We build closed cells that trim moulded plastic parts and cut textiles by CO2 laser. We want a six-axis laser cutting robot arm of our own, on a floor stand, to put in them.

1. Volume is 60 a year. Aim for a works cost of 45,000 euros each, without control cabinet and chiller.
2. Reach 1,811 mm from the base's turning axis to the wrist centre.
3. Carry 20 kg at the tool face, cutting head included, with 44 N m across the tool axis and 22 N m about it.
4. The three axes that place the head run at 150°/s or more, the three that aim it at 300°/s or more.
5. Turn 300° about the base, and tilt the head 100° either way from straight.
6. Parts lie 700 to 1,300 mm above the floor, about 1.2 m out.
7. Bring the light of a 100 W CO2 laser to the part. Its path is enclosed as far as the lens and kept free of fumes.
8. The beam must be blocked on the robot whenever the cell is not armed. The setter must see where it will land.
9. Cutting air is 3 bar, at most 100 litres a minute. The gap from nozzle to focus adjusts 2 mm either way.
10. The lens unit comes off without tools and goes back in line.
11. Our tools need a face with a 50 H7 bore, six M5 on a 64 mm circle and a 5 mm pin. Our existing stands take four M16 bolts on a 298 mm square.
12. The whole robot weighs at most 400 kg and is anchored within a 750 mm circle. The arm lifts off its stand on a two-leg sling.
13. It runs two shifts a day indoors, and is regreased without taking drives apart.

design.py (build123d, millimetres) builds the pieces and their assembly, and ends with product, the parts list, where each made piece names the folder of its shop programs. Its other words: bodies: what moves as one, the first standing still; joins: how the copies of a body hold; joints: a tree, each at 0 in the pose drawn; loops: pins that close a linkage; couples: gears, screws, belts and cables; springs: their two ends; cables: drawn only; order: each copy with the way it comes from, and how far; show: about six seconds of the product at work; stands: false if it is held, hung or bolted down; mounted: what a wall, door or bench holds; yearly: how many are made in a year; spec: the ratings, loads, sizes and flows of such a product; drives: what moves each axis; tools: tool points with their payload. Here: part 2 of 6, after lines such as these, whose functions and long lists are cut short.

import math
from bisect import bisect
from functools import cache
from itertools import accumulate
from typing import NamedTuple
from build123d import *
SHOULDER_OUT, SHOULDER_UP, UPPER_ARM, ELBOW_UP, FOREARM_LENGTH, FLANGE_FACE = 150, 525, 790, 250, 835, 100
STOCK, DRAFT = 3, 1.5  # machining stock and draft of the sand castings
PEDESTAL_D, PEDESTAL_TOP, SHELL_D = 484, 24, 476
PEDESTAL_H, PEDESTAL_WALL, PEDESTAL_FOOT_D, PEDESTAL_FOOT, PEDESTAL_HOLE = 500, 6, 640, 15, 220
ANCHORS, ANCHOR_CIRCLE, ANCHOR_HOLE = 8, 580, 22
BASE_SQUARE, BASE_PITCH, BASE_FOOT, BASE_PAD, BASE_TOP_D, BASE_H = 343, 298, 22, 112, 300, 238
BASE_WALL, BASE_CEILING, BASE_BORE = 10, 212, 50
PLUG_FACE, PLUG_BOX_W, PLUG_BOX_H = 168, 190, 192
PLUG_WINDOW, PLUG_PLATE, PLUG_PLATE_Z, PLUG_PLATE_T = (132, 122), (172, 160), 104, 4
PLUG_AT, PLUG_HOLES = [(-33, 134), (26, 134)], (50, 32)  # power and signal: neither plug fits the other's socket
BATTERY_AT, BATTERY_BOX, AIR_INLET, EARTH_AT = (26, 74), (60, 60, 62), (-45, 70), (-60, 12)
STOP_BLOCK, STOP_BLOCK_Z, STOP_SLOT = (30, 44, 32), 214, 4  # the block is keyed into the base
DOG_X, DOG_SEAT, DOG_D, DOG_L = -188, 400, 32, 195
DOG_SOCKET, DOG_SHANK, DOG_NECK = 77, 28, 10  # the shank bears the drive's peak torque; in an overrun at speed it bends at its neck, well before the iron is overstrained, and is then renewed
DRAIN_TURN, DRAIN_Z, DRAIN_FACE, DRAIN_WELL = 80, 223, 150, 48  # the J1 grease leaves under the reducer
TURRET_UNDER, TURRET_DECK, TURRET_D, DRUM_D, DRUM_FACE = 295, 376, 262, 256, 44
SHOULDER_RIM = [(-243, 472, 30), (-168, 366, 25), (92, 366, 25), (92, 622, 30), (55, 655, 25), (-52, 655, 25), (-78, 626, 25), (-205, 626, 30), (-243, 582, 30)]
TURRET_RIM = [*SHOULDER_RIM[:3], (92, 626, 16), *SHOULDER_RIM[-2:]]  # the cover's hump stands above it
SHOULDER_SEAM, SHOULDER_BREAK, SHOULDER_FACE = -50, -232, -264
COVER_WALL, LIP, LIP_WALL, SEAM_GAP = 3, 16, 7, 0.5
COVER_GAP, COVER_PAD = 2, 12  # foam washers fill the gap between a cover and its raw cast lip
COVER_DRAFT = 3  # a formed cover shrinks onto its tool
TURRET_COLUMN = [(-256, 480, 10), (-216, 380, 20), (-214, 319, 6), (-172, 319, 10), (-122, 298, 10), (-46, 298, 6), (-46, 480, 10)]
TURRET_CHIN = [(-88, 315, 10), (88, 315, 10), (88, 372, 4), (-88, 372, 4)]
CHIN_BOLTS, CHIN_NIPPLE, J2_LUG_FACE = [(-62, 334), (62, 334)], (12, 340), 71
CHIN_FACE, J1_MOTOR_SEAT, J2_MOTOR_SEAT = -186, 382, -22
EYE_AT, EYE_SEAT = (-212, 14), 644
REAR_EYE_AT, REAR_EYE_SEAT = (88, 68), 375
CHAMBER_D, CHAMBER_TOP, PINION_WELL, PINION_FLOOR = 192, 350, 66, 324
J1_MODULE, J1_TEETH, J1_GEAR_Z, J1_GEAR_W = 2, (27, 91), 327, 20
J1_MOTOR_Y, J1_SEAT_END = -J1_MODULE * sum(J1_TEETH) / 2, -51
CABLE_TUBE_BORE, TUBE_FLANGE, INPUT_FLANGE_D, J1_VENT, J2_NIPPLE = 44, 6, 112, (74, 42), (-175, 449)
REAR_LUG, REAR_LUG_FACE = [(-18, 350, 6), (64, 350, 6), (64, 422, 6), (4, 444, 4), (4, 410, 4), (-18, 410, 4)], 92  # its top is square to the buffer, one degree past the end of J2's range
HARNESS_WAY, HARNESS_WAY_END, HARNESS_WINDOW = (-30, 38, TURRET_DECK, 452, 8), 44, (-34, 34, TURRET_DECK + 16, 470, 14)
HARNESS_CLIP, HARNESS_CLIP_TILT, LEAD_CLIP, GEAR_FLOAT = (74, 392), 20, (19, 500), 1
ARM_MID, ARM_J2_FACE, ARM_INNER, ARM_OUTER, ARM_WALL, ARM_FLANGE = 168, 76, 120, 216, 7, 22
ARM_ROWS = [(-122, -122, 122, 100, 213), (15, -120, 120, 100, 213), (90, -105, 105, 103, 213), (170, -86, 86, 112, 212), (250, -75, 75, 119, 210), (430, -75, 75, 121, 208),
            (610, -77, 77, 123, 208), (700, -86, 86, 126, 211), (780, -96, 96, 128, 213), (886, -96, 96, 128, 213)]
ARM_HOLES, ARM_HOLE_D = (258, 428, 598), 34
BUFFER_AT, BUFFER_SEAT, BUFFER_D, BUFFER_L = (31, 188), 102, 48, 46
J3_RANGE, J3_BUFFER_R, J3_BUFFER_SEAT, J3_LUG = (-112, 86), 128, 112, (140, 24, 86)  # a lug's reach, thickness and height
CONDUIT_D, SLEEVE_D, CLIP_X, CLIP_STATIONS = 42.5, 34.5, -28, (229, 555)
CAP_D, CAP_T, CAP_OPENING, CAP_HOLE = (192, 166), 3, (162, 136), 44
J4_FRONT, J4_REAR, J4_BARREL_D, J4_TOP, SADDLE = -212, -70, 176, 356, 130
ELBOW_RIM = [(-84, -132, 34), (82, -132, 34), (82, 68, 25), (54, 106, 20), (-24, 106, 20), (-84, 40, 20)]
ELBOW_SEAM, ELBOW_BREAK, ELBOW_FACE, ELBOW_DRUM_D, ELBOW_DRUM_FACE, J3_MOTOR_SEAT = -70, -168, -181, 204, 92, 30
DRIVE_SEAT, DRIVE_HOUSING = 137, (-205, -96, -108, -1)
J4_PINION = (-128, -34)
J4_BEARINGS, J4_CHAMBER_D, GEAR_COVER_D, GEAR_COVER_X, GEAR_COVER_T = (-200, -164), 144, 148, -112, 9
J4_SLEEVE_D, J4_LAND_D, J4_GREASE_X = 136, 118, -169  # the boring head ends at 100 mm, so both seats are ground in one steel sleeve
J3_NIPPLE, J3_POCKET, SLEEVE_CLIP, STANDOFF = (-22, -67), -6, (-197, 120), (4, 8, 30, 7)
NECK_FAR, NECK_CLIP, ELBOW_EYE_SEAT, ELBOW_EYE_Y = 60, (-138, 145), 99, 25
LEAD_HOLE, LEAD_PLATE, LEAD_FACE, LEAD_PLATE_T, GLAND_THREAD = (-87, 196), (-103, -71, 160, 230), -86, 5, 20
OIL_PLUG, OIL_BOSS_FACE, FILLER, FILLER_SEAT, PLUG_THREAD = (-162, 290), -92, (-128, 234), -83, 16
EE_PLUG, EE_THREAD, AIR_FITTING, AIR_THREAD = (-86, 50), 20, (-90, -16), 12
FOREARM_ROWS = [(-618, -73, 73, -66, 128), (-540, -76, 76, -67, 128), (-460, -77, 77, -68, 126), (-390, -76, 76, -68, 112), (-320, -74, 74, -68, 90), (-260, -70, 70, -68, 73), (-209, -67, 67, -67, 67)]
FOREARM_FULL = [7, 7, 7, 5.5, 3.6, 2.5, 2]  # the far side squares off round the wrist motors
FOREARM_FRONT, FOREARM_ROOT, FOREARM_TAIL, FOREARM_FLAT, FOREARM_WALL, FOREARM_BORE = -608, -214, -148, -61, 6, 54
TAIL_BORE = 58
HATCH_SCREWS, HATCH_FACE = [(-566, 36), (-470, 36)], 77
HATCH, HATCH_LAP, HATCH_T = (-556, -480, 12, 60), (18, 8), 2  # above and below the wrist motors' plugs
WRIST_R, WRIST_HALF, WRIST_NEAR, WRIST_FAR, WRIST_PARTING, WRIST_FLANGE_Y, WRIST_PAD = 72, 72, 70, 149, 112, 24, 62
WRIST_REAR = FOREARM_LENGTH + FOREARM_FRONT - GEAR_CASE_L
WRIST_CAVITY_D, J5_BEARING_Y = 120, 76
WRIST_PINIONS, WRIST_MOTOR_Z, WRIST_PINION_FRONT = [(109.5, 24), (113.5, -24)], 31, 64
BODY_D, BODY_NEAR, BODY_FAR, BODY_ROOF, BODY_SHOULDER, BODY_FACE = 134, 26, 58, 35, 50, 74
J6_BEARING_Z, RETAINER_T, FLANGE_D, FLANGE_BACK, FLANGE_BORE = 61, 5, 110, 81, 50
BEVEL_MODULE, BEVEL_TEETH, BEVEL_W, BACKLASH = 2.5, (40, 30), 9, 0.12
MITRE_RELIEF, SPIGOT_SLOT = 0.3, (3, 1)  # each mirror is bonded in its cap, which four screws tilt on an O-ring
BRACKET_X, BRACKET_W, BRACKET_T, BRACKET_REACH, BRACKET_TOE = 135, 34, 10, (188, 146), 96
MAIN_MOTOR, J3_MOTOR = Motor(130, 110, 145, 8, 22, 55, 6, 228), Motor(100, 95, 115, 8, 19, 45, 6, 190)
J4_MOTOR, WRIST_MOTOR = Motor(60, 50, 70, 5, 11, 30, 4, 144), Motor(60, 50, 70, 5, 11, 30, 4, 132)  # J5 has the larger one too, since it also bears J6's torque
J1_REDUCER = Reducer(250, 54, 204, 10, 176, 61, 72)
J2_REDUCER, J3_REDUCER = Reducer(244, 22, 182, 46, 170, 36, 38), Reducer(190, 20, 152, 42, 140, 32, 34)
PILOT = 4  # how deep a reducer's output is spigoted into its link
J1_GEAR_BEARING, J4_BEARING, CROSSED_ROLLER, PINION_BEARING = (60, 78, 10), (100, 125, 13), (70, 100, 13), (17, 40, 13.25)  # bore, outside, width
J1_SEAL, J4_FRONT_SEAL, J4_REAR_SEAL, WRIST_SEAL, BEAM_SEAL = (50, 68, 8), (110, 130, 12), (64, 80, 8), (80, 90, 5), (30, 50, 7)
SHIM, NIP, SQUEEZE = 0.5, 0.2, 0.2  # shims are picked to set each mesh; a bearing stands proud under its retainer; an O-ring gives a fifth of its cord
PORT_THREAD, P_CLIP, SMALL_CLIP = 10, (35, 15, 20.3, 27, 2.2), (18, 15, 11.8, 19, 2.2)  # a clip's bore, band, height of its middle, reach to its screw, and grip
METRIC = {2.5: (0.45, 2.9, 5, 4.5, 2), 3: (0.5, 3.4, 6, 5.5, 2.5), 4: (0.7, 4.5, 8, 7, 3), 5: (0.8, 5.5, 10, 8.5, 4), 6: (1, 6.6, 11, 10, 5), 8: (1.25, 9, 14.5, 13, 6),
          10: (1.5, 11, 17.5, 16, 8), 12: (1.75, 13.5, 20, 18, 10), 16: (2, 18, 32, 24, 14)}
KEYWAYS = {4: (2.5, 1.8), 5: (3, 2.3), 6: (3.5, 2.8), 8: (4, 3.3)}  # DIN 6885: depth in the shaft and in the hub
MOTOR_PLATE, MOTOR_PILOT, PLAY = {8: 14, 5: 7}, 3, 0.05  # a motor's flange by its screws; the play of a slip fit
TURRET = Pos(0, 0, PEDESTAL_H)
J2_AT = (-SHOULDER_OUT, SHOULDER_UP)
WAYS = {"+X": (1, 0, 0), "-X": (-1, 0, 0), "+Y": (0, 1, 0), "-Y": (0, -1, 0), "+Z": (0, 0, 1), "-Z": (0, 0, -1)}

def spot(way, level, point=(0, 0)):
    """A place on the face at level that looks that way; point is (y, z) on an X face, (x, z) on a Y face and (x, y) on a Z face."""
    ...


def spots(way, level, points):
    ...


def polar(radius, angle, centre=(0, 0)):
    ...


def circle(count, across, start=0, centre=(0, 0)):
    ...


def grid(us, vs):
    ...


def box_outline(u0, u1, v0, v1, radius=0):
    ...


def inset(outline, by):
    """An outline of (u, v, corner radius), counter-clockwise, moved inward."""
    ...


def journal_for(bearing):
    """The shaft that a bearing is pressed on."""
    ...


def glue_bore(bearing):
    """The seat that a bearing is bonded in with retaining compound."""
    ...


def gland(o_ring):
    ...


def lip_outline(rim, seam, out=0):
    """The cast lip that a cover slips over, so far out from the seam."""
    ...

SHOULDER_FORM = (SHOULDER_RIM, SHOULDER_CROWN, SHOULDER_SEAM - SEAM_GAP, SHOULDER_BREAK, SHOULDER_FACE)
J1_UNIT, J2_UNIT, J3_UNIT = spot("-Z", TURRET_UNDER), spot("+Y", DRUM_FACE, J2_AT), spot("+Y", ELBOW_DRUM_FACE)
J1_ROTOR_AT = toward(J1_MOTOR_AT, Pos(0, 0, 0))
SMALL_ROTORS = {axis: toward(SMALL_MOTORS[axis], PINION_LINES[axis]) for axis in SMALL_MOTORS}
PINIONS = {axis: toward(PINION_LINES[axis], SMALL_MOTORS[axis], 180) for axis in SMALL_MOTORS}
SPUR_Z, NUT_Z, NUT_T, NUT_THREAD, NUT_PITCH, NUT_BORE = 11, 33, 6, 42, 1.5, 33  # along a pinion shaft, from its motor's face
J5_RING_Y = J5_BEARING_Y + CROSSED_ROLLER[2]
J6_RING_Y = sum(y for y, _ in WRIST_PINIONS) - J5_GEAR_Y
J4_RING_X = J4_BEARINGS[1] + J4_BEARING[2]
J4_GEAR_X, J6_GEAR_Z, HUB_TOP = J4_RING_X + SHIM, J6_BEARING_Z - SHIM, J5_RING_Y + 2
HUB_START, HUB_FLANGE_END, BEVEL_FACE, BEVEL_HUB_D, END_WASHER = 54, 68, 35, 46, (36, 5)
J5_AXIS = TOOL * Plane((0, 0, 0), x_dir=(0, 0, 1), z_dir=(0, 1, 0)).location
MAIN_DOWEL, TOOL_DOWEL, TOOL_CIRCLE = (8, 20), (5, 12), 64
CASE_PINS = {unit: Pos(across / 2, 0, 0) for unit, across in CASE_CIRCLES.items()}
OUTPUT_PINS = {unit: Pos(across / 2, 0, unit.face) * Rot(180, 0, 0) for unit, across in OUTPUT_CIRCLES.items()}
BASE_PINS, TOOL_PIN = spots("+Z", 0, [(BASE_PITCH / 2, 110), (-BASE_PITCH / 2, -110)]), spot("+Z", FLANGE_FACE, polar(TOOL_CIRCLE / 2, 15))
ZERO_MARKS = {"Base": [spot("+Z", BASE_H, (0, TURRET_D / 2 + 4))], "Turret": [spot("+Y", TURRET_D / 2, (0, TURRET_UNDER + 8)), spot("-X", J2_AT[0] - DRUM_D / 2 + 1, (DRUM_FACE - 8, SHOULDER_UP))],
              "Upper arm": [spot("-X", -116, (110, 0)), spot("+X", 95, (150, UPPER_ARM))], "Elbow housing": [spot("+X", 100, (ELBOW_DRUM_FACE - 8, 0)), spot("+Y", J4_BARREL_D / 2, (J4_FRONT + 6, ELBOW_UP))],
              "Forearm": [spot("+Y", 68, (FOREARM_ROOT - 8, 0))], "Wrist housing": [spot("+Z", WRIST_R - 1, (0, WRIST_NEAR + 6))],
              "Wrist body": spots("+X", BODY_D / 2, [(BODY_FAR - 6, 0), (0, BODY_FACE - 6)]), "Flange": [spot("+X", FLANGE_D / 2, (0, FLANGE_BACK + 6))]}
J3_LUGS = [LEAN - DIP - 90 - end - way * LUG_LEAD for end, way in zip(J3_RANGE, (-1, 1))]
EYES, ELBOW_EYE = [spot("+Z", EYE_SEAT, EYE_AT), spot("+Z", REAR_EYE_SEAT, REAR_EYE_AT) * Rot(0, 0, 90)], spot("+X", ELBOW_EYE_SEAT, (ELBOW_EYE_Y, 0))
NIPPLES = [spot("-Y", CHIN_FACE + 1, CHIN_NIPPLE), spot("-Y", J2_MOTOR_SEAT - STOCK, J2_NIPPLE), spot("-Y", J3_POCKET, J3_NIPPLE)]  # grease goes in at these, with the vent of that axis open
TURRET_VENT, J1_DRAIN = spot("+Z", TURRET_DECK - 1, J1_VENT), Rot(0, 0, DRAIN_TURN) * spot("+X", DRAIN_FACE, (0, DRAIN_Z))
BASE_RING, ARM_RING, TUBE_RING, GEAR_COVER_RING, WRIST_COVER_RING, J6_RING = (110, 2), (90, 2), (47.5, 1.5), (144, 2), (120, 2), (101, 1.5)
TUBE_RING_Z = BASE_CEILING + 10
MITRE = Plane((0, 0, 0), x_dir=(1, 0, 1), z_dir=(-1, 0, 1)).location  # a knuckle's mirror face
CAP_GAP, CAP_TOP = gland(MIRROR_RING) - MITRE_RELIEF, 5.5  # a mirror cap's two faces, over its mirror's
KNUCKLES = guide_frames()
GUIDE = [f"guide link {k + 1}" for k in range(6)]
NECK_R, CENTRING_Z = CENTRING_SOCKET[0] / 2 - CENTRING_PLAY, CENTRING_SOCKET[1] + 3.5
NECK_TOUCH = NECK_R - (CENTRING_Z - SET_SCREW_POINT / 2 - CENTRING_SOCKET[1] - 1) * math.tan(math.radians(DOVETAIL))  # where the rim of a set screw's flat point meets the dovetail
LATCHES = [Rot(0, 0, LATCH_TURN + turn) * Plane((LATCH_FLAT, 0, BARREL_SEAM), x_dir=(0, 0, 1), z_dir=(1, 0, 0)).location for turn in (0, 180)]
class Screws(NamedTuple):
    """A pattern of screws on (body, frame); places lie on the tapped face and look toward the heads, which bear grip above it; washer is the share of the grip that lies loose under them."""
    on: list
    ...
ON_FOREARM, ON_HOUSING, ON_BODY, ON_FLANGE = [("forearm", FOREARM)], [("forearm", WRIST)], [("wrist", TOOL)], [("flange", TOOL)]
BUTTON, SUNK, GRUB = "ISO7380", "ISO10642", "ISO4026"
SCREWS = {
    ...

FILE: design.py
    "Wrist cover screw": Screws(ON_HOUSING, spots("+Y", WRIST_FAR, circle(6, 131, 30)), 4, 10, CAP_T, BUTTON),
    "Bracket screw": Screws(ON_HOUSING, spots("-Y", WRIST_PAD, grid((BRACKET_X - 10, BRACKET_X + 10), (61, -61))), 5, 20, BRACKET_T),
    "J5 ring screw": Screws([("wrist", J5_AXIS)], spots("+Z", HUB_TOP, circle(6, 58)), 5, 16, 5 + SHIM),
    "J6 ring screw": Screws([("J6 cross shaft", J5_AXIS)], spots("-Z", J6_RING_Y - 2, circle(6, 58)), 5, 12, 5),
    "Bevel screw": Screws([("J6 cross shaft", J5_AXIS)], spots("-Z", BEVEL_FACE + 0.5, [(0, 0)]), 8, 20, END_WASHER[1] + 0.5, SUNK),
    "Wrist body screw": Screws(ON_BODY, spots("-Y", BODY_FAR, [polar(59, 90 + way * angle) for way in (1, -1) for angle in (72, 115, 158)]), 5, 35, 26),
    "J6 retainer screw": Screws(ON_BODY, spots("+Z", BODY_FACE - NIP, [polar(60.5, 135 + 45 * k) for k in range(7)]), 4, 12, RETAINER_T + NIP, SUNK),
    "Swivel cap screw": Screws(ON_BODY, spots("-Z", BODY_ROOF, circle(3, 41, 30)), 3, 16, 12),
    "Flange screw": Screws(ON_FLANGE, spots("+Z", J6_GEAR_Z - 2, circle(6, 60)), 4, 30, 24 + SHIM),
    "Adapter screw": Screws(ON_FLANGE, spots("+Z", FLANGE_FACE, circle(6, TOOL_CIRCLE, 30)), 5, 16, 8),  # the arm's tool face: 50 H7 bore, 6 x M5 and a 5 H7 pin hole on 64
    "Centring screw": Screws(ON_FLANGE, [Rot(0, 0, 120 * k + 90) * spot("+X", NECK_TOUCH + 10, (0, CENTRING_Z)) for k in range(3)], 4, 10, 0, GRUB),
    "Latch screw": Screws(ON_FLANGE, [latch * Pos(x, 0, 0) for latch in LATCHES for x in (24, 44)], 3, 8, 1.5),
    "Keeper screw": Screws(ON_FLANGE, [latch * Pos(x, 0, 0) for latch in LATCHES for x in (-27, -20)], 3, 6, 1.5),
    "Mirror cap screw": Screws(list(zip(GUIDE, KNUCKLES)), [MITRE * Pos(*polar(15.2, angle), -MITRE_RELIEF) for angle in (55, 125, 235, 305)], 2.5, 10, CAP_TOP + MITRE_RELIEF),
    "J1 pinion set screw": Screws([("J1 rotor", TURRET * J1_ROTOR_AT)], spots("+Y", MAIN_MOTOR.shaft / 2 + 10, [(0, 27)]), 6, 10, 0, GRUB),
    "Spur pinion set screw": Screws([(f"{axis} rotor", at) for axis, at in SMALL_ROTORS.items()], spots("+Y", J4_MOTOR.shaft / 2 + 5, [(0, SPUR_Z + 4)]), 4, 5, 0, GRUB),
    "Spur wheel set screw": Screws([(f"{axis} pinion", at) for axis, at in PINIONS.items()], spots("+Y", 7 + 6, [(0, SPUR_Z + 4)]), 4, 6, 0, GRUB),
}


# ================================================================ modelling helpers
def profile(outline, axis, level):
    """The outline, with its corners rounded, as a face square to an axis."""
    corners = [spot("+" + axis, level, corner[:2]).position for corner in outline]
    bends = []
    for before, here, after, (_, _, radius) in zip([corners[-1], *corners], corners, [*corners[1:], corners[0]], outline):
        a, b = (before - here).normalized(), (after - here).normalized()
        half = math.radians(a.get_angle(b)) / 2
        run = radius / math.tan(half)
        bends.append((here + a * run, here + (a + b).normalized() * (radius / math.sin(half) - radius), here + b * run))
    edges = []
    for bend, following in zip(bends, [*bends[1:], bends[0]]):
        if (bend[0] - bend[2]).length > 1e-6:
            edges.append(Edge.make_three_point_arc(*bend))
        if (bend[2] - following[0]).length > 1e-6:
            edges.append(Edge.make_line(bend[2], following[0]))
    face = Face(Wire(edges))
    return face if face.normal_at().dot(Vector(WAYS["+" + axis])) > 0 else -face


def prism(outline, axis, start, end, mode=Mode.ADD):
    extrude(profile(outline, axis, start), amount=end - start, dir=WAYS["+" + axis], mode=mode)


def drafted(outline, parting, *ends, edge=0, axis="Y", draft=DRAFT):
    """A cast body that narrows from its outline at the parting to one end or two, with rounded edges there."""
    with BuildPart() as lump:
        for end in ends:
            face = profile(outline, axis, parting)
            extrude(face if end > parting else -face, amount=abs(end - parting), taper=draft)
        if edge:
            fillet([e for e in lump.edges() for end in ends if all(abs(tuple(e @ t)["XYZ".index(axis)] - end) < 1e-4 for t in (0, 0.5, 1))], edge)
    return lump.part


def turned(section, edge=0.5):
    """A solid of revolution about z from its (radius, z) corners; square outside corners are broken by edge, and a third number rounds a corner."""
    points = [Vector(*corner[:2]) for corner in section]
    sense = sum(a.cross(b).Z for a, b in zip(points, [*points[1:], points[0]]))
    outline = []
    for before, here, after, corner in zip([points[-1], *points], points, [*points[1:], points[0]], section):
        a, b = here - before, after - here
        size = min(edge, 0.3 * a.length, 0.3 * b.length)
        if len(corner) == 2 and size >= 0.25 and here.X > 0 and a.cross(b).Z * sense > 0 and abs(a.dot(b)) < 1e-6:
            outline += [(p.X, p.Y, 0) for p in (here - a.normalized() * size, here + b.normalized() * size)]
        else:
            outline.append((*corner, 0)[:3])
    with BuildPart() as part:
        revolve(profile(outline, "Y", 0), axis=Axis.Z)
    return part.part


def stepped(start, outside, inside=()):
    """The section of a turned piece: outside and inside are (diameter, up to z) from start onward."""
    def side(steps):
        levels = [start, *(z for _, z in steps)]
        return [(d / 2, z) for (d, _), pair in zip(steps, zip(levels, levels[1:])) for z in pair]
    return side(outside) + side(inside or [(0, outside[-1][1])])[::-1]


def place(shape, *places, mode=Mode.ADD):
    add([at * solid for at in places for solid in shape.solids()], mode=mode)


def boss(way, foot, top, point, across, edge=0, draft=DRAFT):
    """A round cast boss, across wide at its foot."""
    high = abs(top - foot)
    return spot(way, foot, point) * turned([(0, 0), (across / 2, 0, 0), (across / 2 - high * math.tan(math.radians(draft)), high, edge), (0, high)], 0)


def hollow(places, steps, above=0.0, lead=0.0, point=180):
    """Stepped holes of (diameter, depth) into the faces at places, with a lead-in chamfer; above also clears what stands over the face; point is the drill's angle."""
    mouth = steps[0][0] / 2 + lead
    section = [(0, above), (mouth, above)] + [(mouth, 0)] * bool(above and lead)
    for k, (across, depth) in enumerate(steps):
        section += [(across / 2, -steps[k - 1][1] if k else -lead)] * bool(k or lead) + [(across / 2, -depth)]
    place(turned(section + [(0, -steps[-1][1] - steps[-1][0] / 2 * math.tan(math.radians(90 - point / 2)))], 0), *places, mode=Mode.SUBTRACT)


def seat(at, steps, above=0.0):
    hollow([at], steps, above, 0.5)


def tap(places, size, depth, through=False, pitch=None, above=0.0):
    """Tapped holes; a blind one is drilled two pitches deeper than its thread."""
    pitch = pitch or METRIC[size][0]
    hollow(places, [(size, depth)] + [(round(size - pitch + 0.01, 1), depth + 2 * pitch + 0.5)] * (not through), above, point=180 if through else 140)


def dowel_holes(places, size, depth, pilot=1.5):
    """Reamed holes; the drill before the reamer goes pilot deeper."""
    hollow(places, [(size, depth), (size - 0.2, depth + pilot)], point=140)


def pin_holes(places, dowel):
    """Reamed holes for one half of a dowel."""
    dowel_holes(places, dowel[0], dowel[1] / 2 + 0.5)


def zero_marks(name):
    hollow(ZERO_MARKS[name], [(2, 2)], above=3, point=140)


def face_off(way, level, outline=box_outline(-1000, 1000, -1000, 1000), high=40):
    """Machines away the stock over the face at level."""
    prism(outline, way[1], level, level + high * (1 if way[0] == "+" else -1), Mode.SUBTRACT)


def tapped(name, through=0, own=Location(), above=0.0):
    """The threads that take the named screws, in a piece that stands at own."""
    s = SCREWS[name]
    tap([own.inverse() * p for p in s.places], s.size, through or math.ceil(s.length - s.grip + 1.5 * METRIC[s.size][0]), bool(through), above=above)


def cleared(name, sink=0.0, own=Location()):
    """The holes that the named screws pass, with a counterbore or spot face that is sink deep."""
    s = SCREWS[name]
    _, hole, bore, _, _ = METRIC[s.size]
    heads = [own.inverse() * p * Pos(0, 0, s.grip - s.washer) for p in s.places]
    if s.kind == "ISO10642":
        hollow(heads, [(hole, s.grip)], lead=(2.24 * s.size + 0.05 - hole) / 2)
    elif sink:
        hollow([head * Pos(0, 0, sink) for head in heads], [(bore, sink), (hole, sink + s.grip)])
    else:
        hollow(heads, [(hole, s.grip)])


def section(x, y0, y1, z0, z1, n, mid, slope):
    """The outline across X at x: y0 to y1 wide at height mid, z0 to z1 high. n: (above, below), 2 an ellipse, 6 nearly square. Both halves lean in from mid by slope, the draft."""
    y, half, edges = (y0 + y1) / 2, (y1 - y0) / 2, []
    for high, power in zip((z1 - mid, z0 - mid), n):
        lean = min(slope * abs(high), 0.6 * half)
        turns = [k * math.pi / 400 for k in range(401)]
        rise = [abs(math.sin(t)) ** (2 / power) if 0 < k < 400 else 0 for k, t in enumerate(turns)]
        fine = [Vector(x, y + (half - lean * r) * math.copysign(abs(math.cos(t)) ** (2 / power), math.cos(t)), mid + high * r) for t, r in zip(turns, rise)]
        run = [0, *accumulate((b - a).length for a, b in zip(fine, fine[1:]))]
        marks = [(bisect(run, s := run[-1] * k / 20) - 1, s) for k in range(1, 20)]
        points = [fine[0], *(fine[i] + (fine[i + 1] - fine[i]) * ((s - run[i]) / (run[i + 1] - run[i])) for i, s in marks), fine[-1]]
        ways = [Vector(0, -lean, way * high).normalized() * (run[-1] / 20) for way in (1, -1)]
        edges.append(Edge.make_spline(points, ways, parameters=list(range(21)), scale=False))
    return Wire(edges)


def barrel_end(row, depth):
    """Rows that close an end as a barrel about z, which narrows at its tip for draft."""
    x, y0, y1, z0, z1, n, mid = row
    return [(x + depth * (1 - math.sqrt(1 - f * f)), y0 * f, y1 * f, mid + (z0 - mid) * (1 - (1 - f) ** 4 * 1.3), mid + (z1 - mid) * (1 - (1 - f) ** 4 * 1.3), n, mid)
            for f in (0.12, 0.2, 0.3, 0.4, 0.5, 0.6, 0.7, 0.8, 0.87, 0.93, 0.97, 0.99, 1)]


def even(rows):
    """Rows at even steps, on curves that pass through the given ones and never overshoot them."""
    flat = [(*r[:5], *r[5], r[6]) for r in rows]
    steps = [math.hypot(b[0] - a[0], max(abs(v - u) for u, v in zip(a[1:5], b[1:5]))) for a, b in zip(flat, flat[1:])]
    rates = [[(v - u) / h for u, v in zip(a, b)] for a, b, h in zip(flat, flat[1:], steps)]
    slopes = [rates[0], *([2 * p * q / (p + q) if p * q > 0 else 0 for p, q in zip(a, b)] for a, b in zip(rates, rates[1:])), rates[-1]]
    out, count = [], min(max(round(sum(steps) / 25), 12), 40)
    for i in range(count):
        s, k = i * sum(steps) / (count - 1), 0
        while k < len(steps) - 1 and s > steps[k]:
            s, k = s - steps[k], k + 1
        t, h = s / steps[k], steps[k]
        r = [(1 + 2 * t) * (1 - t) ** 2 * a + t * (1 - t) ** 2 * h * p + t * t * (3 - 2 * t) * b + t * t * (t - 1) * h * q for a, b, p, q in zip(flat[k], flat[k + 1], slopes[k], slopes[k + 1])]
        out.append((*r[:5], (r[5], r[6]), r[7]))
    return out


def lofted(rows, at, barrels=None):
    """A smooth cast body along at's X through rows (x, y0, y1, z0, z1, n, parting); barrels are the radii that close its ends."""
    if barrels:
        rows = barrel_end(rows[0], barrels[0]) + rows[1:-1] + barrel_end(rows[-1], -barrels[1])[::-1]
    rows = even(rows)
    near = [(rows[max(k - 1, 0)], rows[min(k + 1, len(rows) - 1)]) for k in range(len(rows))]
    steep = [min(math.hypot(1, abs(b[1] - a[1]) / (b[0] - a[0])), 4) for a, b in near]
    return Solid.make_loft([at * section(*r, math.tan(math.radians(DRAFT)) * s) for r, s in zip(rows, steep)])


def set_screw_holes(name, out, own=Location()):
    """The threads of the named set screws, from out above their tops through to the bore."""
    s = SCREWS[name]
    tap([own.inverse() * p * Pos(0, 0, out) for p in s.places], s.size, out + s.length + 1.5, through=True)


def spot_face(way, level, point, across, high=STOCK + 1):
    """Machines a round flat at level."""
    hollow([spot(way, level, point) * Pos(0, 0, high)], [(across, high)])


def grease_port(at, way, above=0.0):
    """The thread for a nipple or a taper plug, and the way that leads on to the gears."""
    tap([at], PORT_THREAD, 10, pitch=1, above=above)
    hollow([at], [(5, way)])


def gas_port(at, way):
    """The spot face and M5 thread for a gas elbow, and the way on to the beam's bore."""
    hollow([at * Pos(0, 0, 2)], [(10, 2), (5, 8), (4.2, way + 2)])


def ring_room(o_ring):
    """The recess, as (diameter, depth), in which an O-ring seals a face."""
    return o_ring[0] + 2 * o_ring[1], gland(o_ring)


def grooved(across, bore, level, o_ring):
    """The steps of a spigot that is across wide, up to the end of the groove for an O-ring that seals in bore."""
    return [(across, level - 0.7 * o_ring[1]), (bore - 2 * gland(o_ring), level + 0.7 * o_ring[1])]


def disc(across, thick, bore=0):
    return turned(stepped(0, [(across, thick)], [(bore, thick)]), 0)


def ring(across, thick, bore=0, start=0):
    return turned(stepped(start, [(across, start + thick)], [(bore, start + thick)]))


def flank(module, count, backlash, radius):
    """Half the angle that a 20 degree involute tooth takes up at that radius."""
    pitch, pressure = module * count / 2, math.radians(20)
    lean = math.acos(min(pitch * math.cos(pressure) / radius, 1))
    return math.degrees((math.pi * module - backlash) / (4 * pitch) + math.tan(pressure) - pressure - math.tan(lean) + lean)


def cut_teeth(module, count, start, end):
    """Hobs a spur gear about z, with a tooth on +x."""
    pitch, step = module * count / 2, 360 / count
    root, tip = pitch - 1.25 * module, pitch + 1.05 * module
    foot = max(root + 0.01, pitch * math.cos(math.radians(20)))
    sides = [[polar(r, step / 2 + way * (step / 2 - flank(module, count, BACKLASH, r))) for r in (root, foot, (foot + tip) / 2, tip)] for way in (1, -1)]
    with BuildPart(mode=Mode.PRIVATE) as gap:
        with BuildSketch(Plane.XY.offset(start)):
            with BuildLine():
                for side in sides:
                    ThreePointArc(*side[1:])
                Polyline(*([sides[0][1]] + [sides[0][0], sides[1][0]] * (foot > root + 0.1) + [sides[1][1]]))
                Polyline(sides[0][-1], polar(tip + module, step / 2), sides[1][-1])
            make_face()
        extrude(amount=end - start)
    place(gap.part, *(Rot(0, 0, step * k) for k in range(count)), mode=Mode.SUBTRACT)


def keyway(shaft, key, start, end):
    prism(box_outline(0, shaft / 2 + KEYWAYS[key][1], -key / 2, key / 2), "Z", start, end, Mode.SUBTRACT)


def sunk_key(shaft, key, start, end, mode=Mode.ADD):
    """A round-ended key on the +x side of a shaft, or its seat."""
    floor = shaft / 2 - KEYWAYS[key][0]
    prism(box_outline(-key / 2, key / 2, start, end, key / 2), "X", floor, floor + key, mode)


def strip(points, thick, bend):
    """The outline of sheet that is folded square along points, which lie on its right-hand face."""
    ways = [(Vector(*b) - Vector(*a)).normalized() for a, b in zip(points, points[1:])]
    right, left = [], []
    for point, a, b in zip(points, [ways[0], *ways], [*ways, ways[-1]]):
        turn, shift = a.cross(b).Z, Vector(-a.Y - b.Y, a.X + b.X) * (thick / (1 + a.dot(b)))
        right.append((*point, abs(turn) * (bend + thick * (turn > 0))))
        left.append((point[0] + shift.X, point[1] + shift.Y, abs(turn) * (bend + thick * (turn < 0))))
    return right + left[::-1]

# ================================================================ castings as they leave the sand, and the covers' bodies
@cache
def base_outside():
    corner = BASE_SQUARE / 2
    with BuildPart() as base:
        add(turned([(0, -STOCK), (corner, -STOCK), (BASE_TOP_D / 2, BASE_H + STOCK, 8), (0, BASE_H + STOCK)], 0))
        add(drafted(box_outline(60, PLUG_FACE + STOCK + 2.8, -PLUG_BOX_W / 2 - 4, PLUG_BOX_W / 2 + 4, 12), -STOCK, PLUG_BOX_H, edge=4, axis="Z", draft=1.1))
        pad = drafted(box_outline(corner - BASE_PAD, corner + 0.5, corner - BASE_PAD, corner + 0.5, 12), -STOCK, BASE_FOOT + 2, edge=3, axis="Z")
        place(pad, *(Rot(0, 0, 90 * k) for k in range(4)))
        add(drafted(box_outline(120, PLUG_FACE + 2.2, -28, 28, 6), PLUG_BOX_H - 10, BASE_H - 2, edge=2, axis="Z", draft=1.1))
    return base.part


@cache
def base_room():
    with BuildPart() as room:
        add(turned([(0, -STOCK), (BASE_SQUARE / 2 - BASE_WALL, -STOCK), (BASE_TOP_D / 2 - BASE_WALL + 2, BASE_CEILING - STOCK, 12), (0, BASE_CEILING - STOCK)], 0))
        add(drafted(box_outline(60, PLUG_FACE - 6, -PLUG_BOX_W / 2 + 18, PLUG_BOX_W / 2 - 18, 12), -STOCK, PLUG_BOX_H - 16, edge=6, axis="Z"))
        add(drafted(box_outline(130, PLUG_FACE, -16, 16, 6), BASE_CEILING, PLUG_BOX_H, edge=3, axis="Z"), mode=Mode.SUBTRACT)  # a pad behind the stop block
    return room.part


def j1_pad():
    return drafted(box_outline(-75, 75, 340, J1_MOTOR_SEAT + STOCK + 5, 8), 3, CHIN_FACE - 1, edge=2)


@cache
def turret_outside():
    with BuildPart() as foot:
        add(drafted(box_outline(-150, 150, TURRET_UNDER - STOCK - 2.6, TURRET_DECK + 2), 0, -150, 150))
        place(turned(stepped(250, [(TURRET_D, 400)]), 0), Location(), mode=Mode.INTERSECT)
    with BuildPart() as turret:
        add(drafted(lip_outline(TURRET_RIM, SHOULDER_SEAM), SHOULDER_SEAM, SHOULDER_SEAM - LIP, draft=COVER_DRAFT))
        add(drafted(box_outline(-71, 71, 590, 660), SHOULDER_SEAM - LIP, SHOULDER_SEAM), mode=Mode.SUBTRACT)  # the J1 motor passes here
        add(drafted(TURRET_RIM, 0, SHOULDER_SEAM))
        add(drafted(TURRET_RIM, 0, 9, edge=6))
        add(boss("+Y", 0, DRUM_FACE + STOCK, J2_AT, DRUM_D, 2))
        add(spot("-Y", 0, J2_AT) * turned([(0, 0), (DRUM_D / 2, 0), (DRUM_D / 2 - 1, 14, 25), (88, 44), (0, 44)], 0))
        add(drafted(TURRET_COLUMN, 0, -42, DRUM_FACE - 4, edge=5))
        add(drafted(box_outline(-208, -172, 319.5, 378, 6), 0, J2_LUG_FACE, edge=3))  # the J2 stop lugs, front and rear
        add(drafted(REAR_LUG, 0, REAR_LUG_FACE, edge=1))
        add(drafted(box_outline(EYE_AT[0] - 17, EYE_AT[0] + 17, 590, EYE_SEAT + STOCK, 4), 0, -6, 34, edge=3))
        add(foot.part)
        add(drafted(inset(TURRET_CHIN, -5), 0, CHIN_FACE, edge=6))
        add(j1_pad())
    return turret.part

@cache
def turret_room():
    """The tray that the two motors stand in, the window to the J1 bore, and the hole for the J2 drive."""
    with BuildPart() as tray:
        add(drafted(inset(TURRET_RIM, COVER_WALL + LIP_WALL + 3), SHOULDER_SEAM - LIP - 1, 0, edge=5))
        add(drafted(box_outline(-300, J2_AT[0] + 98, J2_AT[1] - 98, 700, 50), 1, J2_MOTOR_SEAT - STOCK, edge=3), mode=Mode.SUBTRACT)  # the J2 motor's pad
        add(drafted(box_outline(-300, DOG_X + 32, 340, J2_AT[1], 12), 1, J2_MOTOR_SEAT - STOCK + 1, edge=3), mode=Mode.SUBTRACT)  # and the iron round the dog's socket
        add(j1_pad(), mode=Mode.SUBTRACT)
        add(drafted(box_outline(*HARNESS_WINDOW), 12, -4))
        add(boss("-Y", DRUM_FACE + STOCK + 1, DRUM_FACE - J2_REDUCER.back + STOCK, J2_AT, J2_REDUCER.spigot - 2 * STOCK, 2))
    return tray.part


@cache
def turret_core():
    """The J1 gear chamber."""
    return turned([(0, TURRET_UNDER - 10), (CHAMBER_D / 2 - 2, TURRET_UNDER - 10), (CHAMBER_D / 2 - 4, CHAMBER_TOP - STOCK, 3), (0, CHAMBER_TOP - STOCK)], 0)


@cache
def turret_way():
    """The harness's way from the J1 bore, in front of the rear lug."""
    return drafted(box_outline(*HARNESS_WAY), 9, HARNESS_WAY_END, edge=4)


def cover_body(rim, crown, seam, shoulder, face, wall=0, skirt=0):
    """A cover that runs from its rim at seam to a rounded shoulder, and on over a bevel to its flat crown; wall gives the room inside, and skirt what is trimmed off."""
    slope = math.tan(math.radians(COVER_DRAFT))
    rim, seam = inset(rim, wall - (seam + SEAM_GAP) * math.tan(math.radians(DRAFT)) + (SEAM_GAP - skirt) * slope), seam + skirt
    outlines = [rim, inset(rim, (seam - shoulder) * slope), inset(crown, 0.5 * wall), inset(crown, 0.5 * wall + 6)]
    levels = [seam, shoulder + 0.5 * wall, face + wall, face + wall]

    def between(*weights):
        outline = [tuple(sum(w * corner[i] for w, corner in zip(weights, corners)) for i in range(3)) for corners in zip(*outlines)]
        return profile(outline, "Y", sum(w * level for w, level in zip(weights, levels)))

    def blend(before, after, steps):
        return [(before * (1 - t) ** 2, 1 - before * (1 - t) ** 2 - after * t * t, after * t * t) for t in steps]

    first = [between(*w, 0) for w in blend(8 / (seam - shoulder), 0.3, (0, 0.25, 0.5, 0.75, 1))]
    second = [between(0, *w) for w in blend(0.25, 1, (0, 0.25, 0.5, 0.7, 0.85))]
    with BuildPart() as cover:
        loft([between(1, 0, 0, 0), first[0]], ruled=True)
        loft(first)
        loft([first[-1], second[0]], ruled=True)
        loft(second)
    return cover.part


@cache
def arm_outside():
    along = Plane((0, 0, 0), x_dir=(0, 0, 1), z_dir=(0, 1, 0))
    with BuildPart() as arm:
        add(lofted([(*row, (6, 9), ARM_MID) for row in ARM_ROWS], along, (ARM_ROWS[0][2], ARM_ROWS[-1][2])))
        add(spot("-Y", 150) * turned([(0, 0), (118, 0), (116, 48, 12), (104, 150 - ARM_J2_FACE + STOCK, 3), (0, 150 - ARM_J2_FACE + STOCK)], 0))
        add(boss("-Y", 150, ARM_INNER - STOCK, (0, UPPER_ARM), 172, 2))
        for point, across in zip([(0, 0), (0, UPPER_ARM)], CAP_D):
            add(boss("+Y", 195, ARM_OUTER + STOCK, point, across + 4, 2))
        add(drafted(box_outline(-BUFFER_AT[0] - 19, BUFFER_AT[0] + 19, BUFFER_AT[1] - 19, BUFFER_AT[1] + 19, 18), 130, BUFFER_SEAT - STOCK, edge=2))
        add(boss("-Y", 132, J3_BUFFER_SEAT - STOCK, (0, UPPER_ARM - J3_BUFFER_R), BUFFER_D + 2, 2))
        for z in CLIP_STATIONS:
            add(boss("+Y", 200, ARM_OUTER + STOCK, (CLIP_X, z), 22, 2))
    return arm.part


@cache
def arm_room():
    """The core: open at both caps and at three prints in the inner face."""
    along = Plane((0, 0, 0), x_dir=(0, 0, 1), z_dir=(0, 1, 0))
    rows = [(s, u0 + ARM_WALL + 1, u1 - ARM_WALL - 1, inner + ARM_WALL, outer - ARM_WALL, (5, 7), ARM_MID) for s, u0, u1, inner, outer in ARM_ROWS[1:-1]]
    with BuildPart() as room:
        add(lofted([(40, -84, 84, 124, 194, (4, 4), ARM_MID), (120, -84, 84, 124, 198, (4, 4), ARM_MID), (188, -70, 70, 130, 203, (5, 5), ARM_MID), *rows[3:6],
                    (700, -72, 72, 140, 199, (4, 4), ARM_MID), (770, -70, 70, 152, 193, (4, 4), ARM_MID)], along))
        for z, opening, floor, wide, low in zip((0, UPPER_ARM), CAP_OPENING, (ARM_J2_FACE, ARM_INNER), (108, 84), (112, 147)):
            floor, neck = floor + ARM_FLANGE + STOCK, opening / 2
            add(spot("+Y", 0, (0, z)) * turned([(0, floor), (neck + 2, floor), (wide, low, 10), (wide + 1, ARM_MID), (wide, 196, 10), (neck, 202.5), (neck - 0.5, ARM_OUTER + STOCK + 1), (0, ARM_OUTER + STOCK + 1)], 0))
        for z in ARM_HOLES:
            add(boss("-Y", ARM_MID, ARM_INNER - 8, (0, z), ARM_HOLE_D - 3))
    return room.part


@cache
def elbow_outside():
    front, rear, radius = J4_FRONT - STOCK, J4_REAR + STOCK, J4_BARREL_D / 2
    neck = box_outline(-197, rear - 2, DRIVE_SEAT - STOCK - 2, ELBOW_UP, 6)
    saddle = [(-93, 30, 6), (60, 30, 6), (60, SADDLE + STOCK + 2, 12), (-48, SADDLE + STOCK + 2, 10), (-74, 160, 6), (-93, 160, 6)]
    with BuildPart() as barrel:
        add(spot("+X", 0, (0, ELBOW_UP)) * turned(stepped(front - 10, [(J4_BARREL_D, rear + 10)]), 0))
        add(drafted([(front - 14, 280, 9), (rear + 16, 280, 9), (rear + 16, J4_TOP + STOCK + 1, 9), (-166, J4_TOP + STOCK + 1, 14), (front - 14, ELBOW_UP + radius - 7, 9)], 0, -46, 46, edge=6))
        add(drafted(box_outline(front - 2.5, rear + 2.5, 100, 400), 0, -100, 100), mode=Mode.INTERSECT)
    with BuildPart() as elbow:
        add(barrel.part)
        add(drafted(neck, 0, -84, NECK_FAR, edge=3))
        add(drafted(saddle, 0, -66, 66, edge=3))
        add(drafted([(-194, 170, 4), (-194, 134, 10), (-96, 8, 6), (-60, 60, 4), (-90, 170, 4)], 0, 46, edge=5))  # the web on the far side
        add(drafted(ELBOW_RIM, 0, ELBOW_SEAM))
        add(drafted(lip_outline(ELBOW_RIM, ELBOW_SEAM), ELBOW_SEAM, ELBOW_SEAM - LIP, draft=COVER_DRAFT))
        add(drafted(ELBOW_RIM, 0, 12, edge=8))
        add(boss("+Y", 0, ELBOW_DRUM_FACE + STOCK, (0, 0), ELBOW_DRUM_D, 2))
        add(boss("-Y", 0, -14, (0, 0), ELBOW_DRUM_D, 1, 55))
        reach, thick, high = J3_LUG
        place(drafted(box_outline(ELBOW_DRUM_D / 2 - 14, reach, -thick / 2 - 2, thick / 2 + 2, 6), 0, high, edge=3), *(Rot(0, -angle, 0) for angle in J3_LUGS))
        add(drafted(box_outline(OIL_PLUG[0] - 11, OIL_PLUG[0] + 11, 140, OIL_PLUG[1], 4), -40, OIL_BOSS_FACE + 2, edge=3))
        add(boss("-Y", -40, OIL_BOSS_FACE - 2, OIL_PLUG, 38, 2))
        add(drafted(box_outline(LEAD_PLATE[0] - 4, LEAD_PLATE[1] + 4, LEAD_PLATE[2] - 4, LEAD_PLATE[3] + 4, 6), 0, LEAD_FACE - STOCK))
        add(boss("-Y", ELBOW_DRUM_FACE + STOCK + 1, ELBOW_DRUM_FACE - J3_REDUCER.back + STOCK, (0, 0), J3_REDUCER.spigot - 2 * STOCK, 2), mode=Mode.SUBTRACT)
        add(drafted(box_outline(-147, -114, 150, 213, 7), -90, -72, edge=3, draft=8), mode=Mode.SUBTRACT)
    return elbow.part


@cache
def elbow_room():
    """The core that forms the J3 motor's pocket, and lightens the saddle and the neck."""
    with BuildPart() as room:
        add(drafted(inset(ELBOW_RIM, COVER_WALL + LIP_WALL + 3), ELBOW_SEAM - LIP - 1, J3_POCKET, edge=5))
        add(drafted(box_outline(-56.5, 56.5, -56.5, 56.5, 18), J3_POCKET - 1, J3_MOTOR_SEAT - STOCK))
        add(drafted(box_outline(-80, 46, 62, 116, 12), -12, 42, edge=5))
        add(drafted([(-82, 66, 8), (-34, 66, 8), (-34, 120, 8), (-52, 122, 8), (-82, 150, 8)], 0, -54, 40, edge=5))
        add(drafted([(-186, 146, 8), (-96, 146, 8), (-90, 110, 8), (-64, 110, 8), (-78, 156, 8), (-100, 169, 8), (-186, 169, 8)], 0, 38, edge=4))
        add(drafted(box_outline(-186, -158, 155, 175, 8), 20, -68, edge=4))
        add(drafted(box_outline(-98.5, -77, 143.5, 168, 8), 6, -69, edge=4))
        add(drafted(box_outline(-85, -64, -16, 76, 8), 41, 9, edge=4))
    return room.part


@cache
def elbow_core():
    """The J4 bore, with a stub along the pinion's way."""
    with BuildPart() as core:
        add(spot("+X", 0, (0, ELBOW_UP)) * turned(stepped(J4_FRONT - 8, [(J4_FRONT_SEAL[1] - 2 * STOCK, J4_BEARINGS[0] + STOCK), (J4_SLEEVE_D - 2 * STOCK, J4_RING_X + 4), (J4_CHAMBER_D - 2 * STOCK, J4_REAR + 8)]), 0))
        add(boss("-Z", 205, 158, J4_PINION, 18, 4))
    return core.part


@cache
def forearm_outside():
    along = Plane((0, 0, 0), x_dir=(1, 0, 0), z_dir=(0, 1, 0))
    with BuildPart() as forearm:
        add(lofted([(*row, (full, 2.3 if full > 2 else 2), 0) for row, full in zip(FOREARM_ROWS, FOREARM_FULL)], along))
        prism([(-630, -90, 0), (-240, -90, 0), (-240, FOREARM_FLAT - 9, 0), (-340, FOREARM_FLAT, 200), (-630, FOREARM_FLAT + 2, 0)], "Z", -100, 100, Mode.SUBTRACT)
        add(drafted(box_outline(FOREARM_FRONT - STOCK - 5, FOREARM_FRONT + 25, -WRIST_HALF - 0.5, WRIST_HALF + 0.5, 3), 0, WRIST_FAR + 1, edge=2))
        add(drafted(box_outline(HATCH[0] - HATCH_LAP[0] - 4, HATCH[1] + HATCH_LAP[0] + 4, -HATCH_FACE - STOCK - 1, HATCH_FACE + STOCK + 1, 3), 0, HATCH[3] + HATCH_LAP[1] + 4, edge=2))
        add(spot("+X", 0) * turned(stepped(FOREARM_ROOT - 10, [(J4_FRONT_SEAL[0] + 2 * STOCK, J4_BEARINGS[0] + STOCK), (J4_BEARING[0] + 2 * STOCK, FOREARM_TAIL + 10)]), 0))
        add(drafted(box_outline(FOREARM_FRONT - STOCK - 2.8, FOREARM_ROOT + 2, -100, 100), 0, -80, 170) + drafted(box_outline(FOREARM_ROOT - 10, FOREARM_TAIL + STOCK + 1.5, -56 - STOCK, 56 + STOCK), 0, -60, 60), mode=Mode.INTERSECT)
    return forearm.part


@cache
def forearm_room():
    """The core: the motors' bay, its mouth, and the bore through the tail."""
    along = Plane((0, 0, 0), x_dir=(1, 0, 0), z_dir=(0, 1, 0))
    rows = [(x, low + FOREARM_WALL, high - FOREARM_WALL, FOREARM_FLAT + FOREARM_WALL + 1, far - FOREARM_WALL - 1, (full, 2.6), 0) for (x, low, high, _, far), full in zip(FOREARM_ROWS, FOREARM_FULL)]
    mouth = [(-37, -24, 14), (20, -49, 10), (43, -50, 4), (43, -64, 5), (113, -64, 5), (113, 64, 5), (43, 64, 5), (43, 50, 4), (20, 49, 10), (-37, 24, 14)]
    with BuildPart() as room:
        add(lofted([(FOREARM_FRONT + 20, *rows[0][1:]), *rows[1:-1], (-228, -54, 54, -52, 54, (2, 2), 0)], along))
        prism(mouth, "X", FOREARM_FRONT - 12, FOREARM_FRONT + 16)  # 4 mm past the heads of the motors' screws
        add(spot("+X", 0) * turned(stepped(-240, [(TAIL_BORE, FOREARM_TAIL + 10)]), 0))
        prism([(-35, -22, 14), (20, -47, 10), (45, -48, 4), (45, -62, 5), (110.5, -62, 22), (110.5, 62, 22), (45, 62, 5), (45, 48, 4), (20, 47, 10), (-35, 22, 14)], "X", FOREARM_FRONT + 10, FOREARM_FRONT + 26)
    return room.part


@cache
def wrist_outside():
    outline = [(-WRIST_R, -WRIST_R, WRIST_R - 1), (WRIST_REAR + STOCK + 2.5, -WRIST_HALF, 4), (WRIST_REAR + STOCK + 2.5, WRIST_HALF, 4), (-WRIST_R, WRIST_R, WRIST_R - 1)]
    with BuildPart() as cheek:
        add(drafted(inset(outline, (WRIST_PARTING - WRIST_NEAR - 2) * math.tan(math.radians(DRAFT))), WRIST_NEAR + 2, WRIST_FLANGE_Y - 2))
        prism([(88, WRIST_NEAR + 4, 0), (100, WRIST_PAD - 2, 10), (156, WRIST_PAD - 2, 12), (168, WRIST_FLANGE_Y, 5), (200, WRIST_FLANGE_Y, 0), (200, WRIST_NEAR + 4, 0)], "Z", -90, 90, Mode.INTERSECT)
    with BuildPart() as housing:
        add(drafted(outline, WRIST_PARTING, WRIST_NEAR - STOCK, WRIST_FAR + STOCK, edge=3))
        add(cheek.part)
        add(drafted([(76, -32, 26), (158, -48, 20), (158, 48, 20), (76, 32, 26)], 50, 80, edge=8, draft=8), mode=Mode.SUBTRACT)
    return housing.part


@cache
def wrist_core():
    """The J5 bore, and the ways of the two pinion shafts."""
    with BuildPart() as core:
        add(spot("+Y", 0) * turned(stepped(WRIST_NEAR - STOCK - 1, [(WRIST_SEAL[1] - 2 * STOCK, J5_RING_Y + STOCK), (WRIST_CAVITY_D - 2 * STOCK, WRIST_FAR + STOCK + 1)]), 0))
        place(disc(18, WRIST_REAR + 25 - 40), *spots("+X", 40, [(WRIST_PARTING, z) for _, z in WRIST_PINIONS]))
    return core.part


# ================================================================ pedestal and base
def make_pedestal_foot():
    with BuildPart() as foot:
        with BuildSketch():
            Circle(PEDESTAL_FOOT_D / 2)
            Circle(PEDESTAL_D / 2 - 30, mode=Mode.SUBTRACT)
            with PolarLocations(ANCHOR_CIRCLE / 2, ANCHORS):
                Circle(ANCHOR_HOLE / 2, mode=Mode.SUBTRACT)
        extrude(amount=PEDESTAL_FOOT)
    return foot.part


def make_pedestal_shell():
    with BuildPart() as shell:
        with BuildSketch():
            Circle(SHELL_D / 2)
            Circle(SHELL_D / 2 - PEDESTAL_WALL, mode=Mode.SUBTRACT)
        extrude(amount=PEDESTAL_H - PEDESTAL_TOP - PEDESTAL_FOOT)
    return shell.part


def make_pedestal_top():
    with BuildPart() as top:
        with BuildSketch():
            Circle(PEDESTAL_D / 2)
            Circle(PEDESTAL_HOLE / 2, mode=Mode.SUBTRACT)
        extrude(amount=-PEDESTAL_TOP)
        tapped("Base bolt", through=PEDESTAL_TOP)
        tapped("Pedestal clip screw")
        dowel_holes(BASE_PINS, MAIN_DOWEL[0], MAIN_DOWEL[1] / 2, pilot=0.4)
    return top.part


def make_base():
    with BuildPart() as base:
        add(base_outside())
        add(base_room(), mode=Mode.SUBTRACT)
        face_off("-Z", 0)
        face_off("+Z", BASE_H)
        face_off("+X", PLUG_FACE)
        seat(spot("+Z", BASE_H), [(J1_REDUCER.carrier, PILOT), (ring_room(BASE_RING)[0], PILOT + gland(BASE_RING)), (BASE_BORE, BASE_H - BASE_CEILING + STOCK)])
        spot_face("-Z", BASE_CEILING, (0, 0), J1_REDUCER.carrier)
        seat(spot("-Z", BASE_CEILING), [(BASE_BORE, 1)])
        wide, high = PLUG_WINDOW
        prism(box_outline(-wide / 2, wide / 2, PLUG_PLATE_Z - high / 2, PLUG_PLATE_Z + high / 2, 12), "X", PLUG_FACE - 14, PLUG_FACE, Mode.SUBTRACT)
        face_off("+X", PLUG_FACE - STOP_SLOT, box_outline(-STOP_BLOCK[0] / 2, STOP_BLOCK[0] / 2, STOP_BLOCK_Z - STOP_BLOCK[1] / 2 - 5.5, BASE_H + 20, 5.5))
        cleared("Base bolt", sink=3)  # the arm's mounting face: four 18 mm holes on a 298 mm square
        pin_holes([at * Rot(180, 0, 0) for at in BASE_PINS], MAIN_DOWEL)
        dowel_holes([J1_UNIT * OUTPUT_PINS[J1_REDUCER]], MAIN_DOWEL[0], MAIN_DOWEL[1] / 2)
        hollow([spot("+Z", BASE_H, polar(DRAIN_WELL, DRAIN_TURN))], [(6, BASE_H - DRAIN_Z)], point=140)
        hollow([J1_DRAIN * Pos(0, 0, 4)], [(24, 4)])
        tap([J1_DRAIN], PLUG_THREAD, 14.5, pitch=1.5)
        hollow([J1_DRAIN], [(11, DRAIN_FACE - DRAIN_WELL + 2)], point=118)
        zero_marks("Base")
        cleared("J1 carrier screw")
        tapped("Cable tube screw")
        tapped("Clamp clip screw")
        tapped("Plug plate screw")
        tapped("Stop block screw")
        tapped("Earth screw", through=10)
    return base.part


def make_plug_plate():
    wide, high = PLUG_PLATE
    with BuildPart() as plate:
        prism(box_outline(-wide / 2, wide / 2, PLUG_PLATE_Z - high / 2, PLUG_PLATE_Z + high / 2, 6), "X", PLUG_FACE, PLUG_FACE + PLUG_PLATE_T)
        with BuildSketch(Plane.YZ.offset(PLUG_FACE)):
            for at, across in zip(PLUG_AT, PLUG_HOLES):
                with Locations(at):
                    Circle(across / 2 + 0.25)
            with Locations(AIR_INLET):
                Circle(AIR_THREAD / 2 + 0.25)
            with Locations(BATTERY_AT):
                RectangleRounded(BATTERY_BOX[0] + 1, BATTERY_BOX[1] + 1, 2)
        extrude(amount=PLUG_PLATE_T, mode=Mode.SUBTRACT)
        cleared("Plug plate screw")
        tapped("Battery box screw", through=PLUG_PLATE_T)
    return plate.part


def make_stop_block():
    wide, high, thick = STOP_BLOCK
    with BuildPart() as block:
        prism(box_outline((PLAY - wide) / 2, (wide - PLAY) / 2, STOP_BLOCK_Z - high / 2, STOP_BLOCK_Z + high / 2, 3), "X", PLUG_FACE - STOP_SLOT, PLUG_FACE - STOP_SLOT + thick)
        cleared("Stop block screw", sink=thick - SCREWS["Stop block screw"].grip)
    return block.part


def make_cable_tube():
    with BuildPart() as tube:
        add(turned(stepped(BASE_CEILING - TUBE_FLANGE, [(84, BASE_CEILING), *grooved(BASE_BORE - PLAY, BASE_BORE, TUBE_RING_Z, TUBE_RING), (BASE_BORE - PLAY, TURRET_DECK + 2)], [(CABLE_TUBE_BORE, TURRET_DECK + 2)]), 0.8))
        cleared("Cable tube screw")
    return tube.part


# ================================================================ turret
def make_turret():
    bearing_top = CHAMBER_TOP + 2 + J1_GEAR_BEARING[2] + GEAR_FLOAT - TURRET_UNDER
    half = MAIN_MOTOR.flange / 2 + 2
    with BuildPart() as turret:
        add(turret_outside())
        add([turret_room(), turret_core(), turret_way()], mode=Mode.SUBTRACT)
        face_off("-Z", TURRET_UNDER)
        seat(spot("-Z", TURRET_UNDER), [(J1_REDUCER.spigot, J1_REDUCER.back + 0.5), (CHAMBER_D, CHAMBER_TOP - TURRET_UNDER), (glue_bore(J1_GEAR_BEARING), bearing_top),
                                        (J1_SEAL[1], bearing_top + J1_SEAL[2]), (BASE_BORE + 4, bearing_top + 42)])
        spot_face("-Z", DOG_SEAT - DOG_SOCKET, (DOG_X, 0), DOG_SHANK + 6, 12)
        seat(spot("-Z", DOG_SEAT - DOG_SOCKET, (DOG_X, 0)), [(DOG_SHANK, DOG_SOCKET)])
        face_off("-Y", J1_SEAT_END, box_outline(-77, 77, J1_MOTOR_SEAT, J1_MOTOR_SEAT + 30, 10.5), 150)
        hollow([spot("+Z", J1_MOTOR_SEAT, (0, J1_MOTOR_Y))], [(MAIN_MOTOR.pilot, MOTOR_PILOT + 1), (PINION_WELL, J1_MOTOR_SEAT - PINION_FLOOR)])
        face_off("+Z", EYE_SEAT, box_outline(EYE_AT[0] - 30, EYE_AT[0] + 30, -20, 60), 10)
        spot_face("+Z", REAR_EYE_SEAT, REAR_EYE_AT, 26)
        tap(EYES, 10, 19)
        spot_face("+Y", DRUM_FACE, J2_AT, DRUM_D + 4)
        seat(J2_UNIT, [(J2_REDUCER.spigot, J2_REDUCER.back + 0.5), (60, DRUM_FACE - J2_MOTOR_SEAT)])
        face_off("-Y", J2_MOTOR_SEAT, box_outline(J2_AT[0] - half, J2_AT[0] + half, J2_AT[1] - half, J2_AT[1] + half, 12), STOCK + 1)
        seat(spot("-Y", J2_MOTOR_SEAT, J2_AT), [(MAIN_MOTOR.pilot, MOTOR_PILOT + 1)])
        for point in [*CHIN_BOLTS, CHIN_NIPPLE]:
            spot_face("-Y", CHIN_FACE + 1, point, 20, 3)
        grease_port(NIPPLES[0], 42)
        grease_port(NIPPLES[1], 24)
        grease_port(TURRET_VENT, 27, above=3)
        for name in ("J1 case screw", "J1 motor screw", "J2 case screw", "J2 motor screw", "Dog screw", "Lifting bolt", "Harness clip screw"):
            tapped(name)
        tapped("Lead clip screw", through=10)
        tapped("Shoulder cover screw", through=LIP_WALL + 2, above=1)
        dowel_holes([J1_UNIT * CASE_PINS[J1_REDUCER], J2_UNIT * CASE_PINS[J2_REDUCER]], MAIN_DOWEL[0], MAIN_DOWEL[1] / 2)
        zero_marks("Turret")
    return turret.part


def make_stop_dog():
    neck = DOG_SOCKET + DOG_NECK
    with BuildPart() as dog:
        add(turned(stepped(0, [(DOG_SHANK - PLAY, neck)])[:2] + stepped(neck + 6, [(DOG_D, DOG_L)])[:3] + [(0, 0)]))
        seat(spot("+Z", DOG_L), [(METRIC[12][2], DOG_L - SCREWS["Dog screw"].grip), (METRIC[12][1], DOG_L)])
    return dog.part


def make_centre_gear():
    seat_z = CHAMBER_TOP + 2 - J1_GEAR_Z
    top = seat_z + J1_GEAR_BEARING[2] - 0.5
    with BuildPart() as gear:
        add(turned(stepped(0, [(J1_MODULE * (J1_TEETH[1] + 2), J1_GEAR_W), (65, seat_z), (journal_for(J1_GEAR_BEARING), top)], [(INPUT_FLANGE_D, 2), (BASE_BORE + 4, top)])))
        cut_teeth(J1_MODULE, J1_TEETH[1], 0, J1_GEAR_W)
        cleared("Centre gear screw", sink=7)
    return gear.part


def keyed_gear(module, count, hub, start, teeth, end, bore, key, set_screw):
    """A spur gear with a hub from start, teeth from teeth to end, a keyway and a set screw."""
    with BuildPart() as gear:
        add(turned(stepped(start, [(hub, teeth), (module * (count + 2), end)], [(bore, end)]), 0.3))
        cut_teeth(module, count, teeth, end)
        keyway(bore, key, start, end)
        set_screw_holes(set_screw, 1.5)
    return gear.part


def make_j1_pinion():
    teeth = J1_MOTOR_SEAT - J1_GEAR_Z - J1_GEAR_W - 1
    return keyed_gear(J1_MODULE, J1_TEETH[0], 44, teeth - 14, teeth, teeth + J1_GEAR_W + 2, MAIN_MOTOR.shaft, MAIN_MOTOR.key, "J1 pinion set screw")


def cover_holes(name):
    s = SCREWS[name]
    hollow([p * Pos(0, 0, s.grip + 1) for p in s.places], [(METRIC[s.size][1], s.grip + 1)])


def make_shoulder_cover():
    with BuildPart() as cover:
        add(cover_body(*SHOULDER_FORM))
        add(cover_body(*SHOULDER_FORM, COVER_WALL), mode=Mode.SUBTRACT)
        prism(box_outline(-95, 95, CHIN_FACE - 3, 0, 5), "Z", 300, J1_MOTOR_SEAT, Mode.SUBTRACT)  # it straddles the chin and the deck
        hollow([spot("+Z", J1_MOTOR_SEAT)], [(TURRET_D + 4, 40)])
        cover_holes("Shoulder cover screw")
    return cover.part


def make_cover_back():
    """Closes the shoulder cover's hump above the turret."""
    outer = SHOULDER_SEAM - SEAM_GAP
    inner = outer - COVER_WALL
    with BuildPart() as back:
        prism(inset(lip_outline(SHOULDER_RIM, SHOULDER_SEAM, SHOULDER_SEAM - inner), -COVER_GAP), "Y", inner, outer)
        prism(box_outline(SHOULDER_RIM[6][0] + 6, 82, TURRET_RIM[3][1] - COVER_WALL - 1, 700), "Y", inner, outer, Mode.INTERSECT)
    return back.part
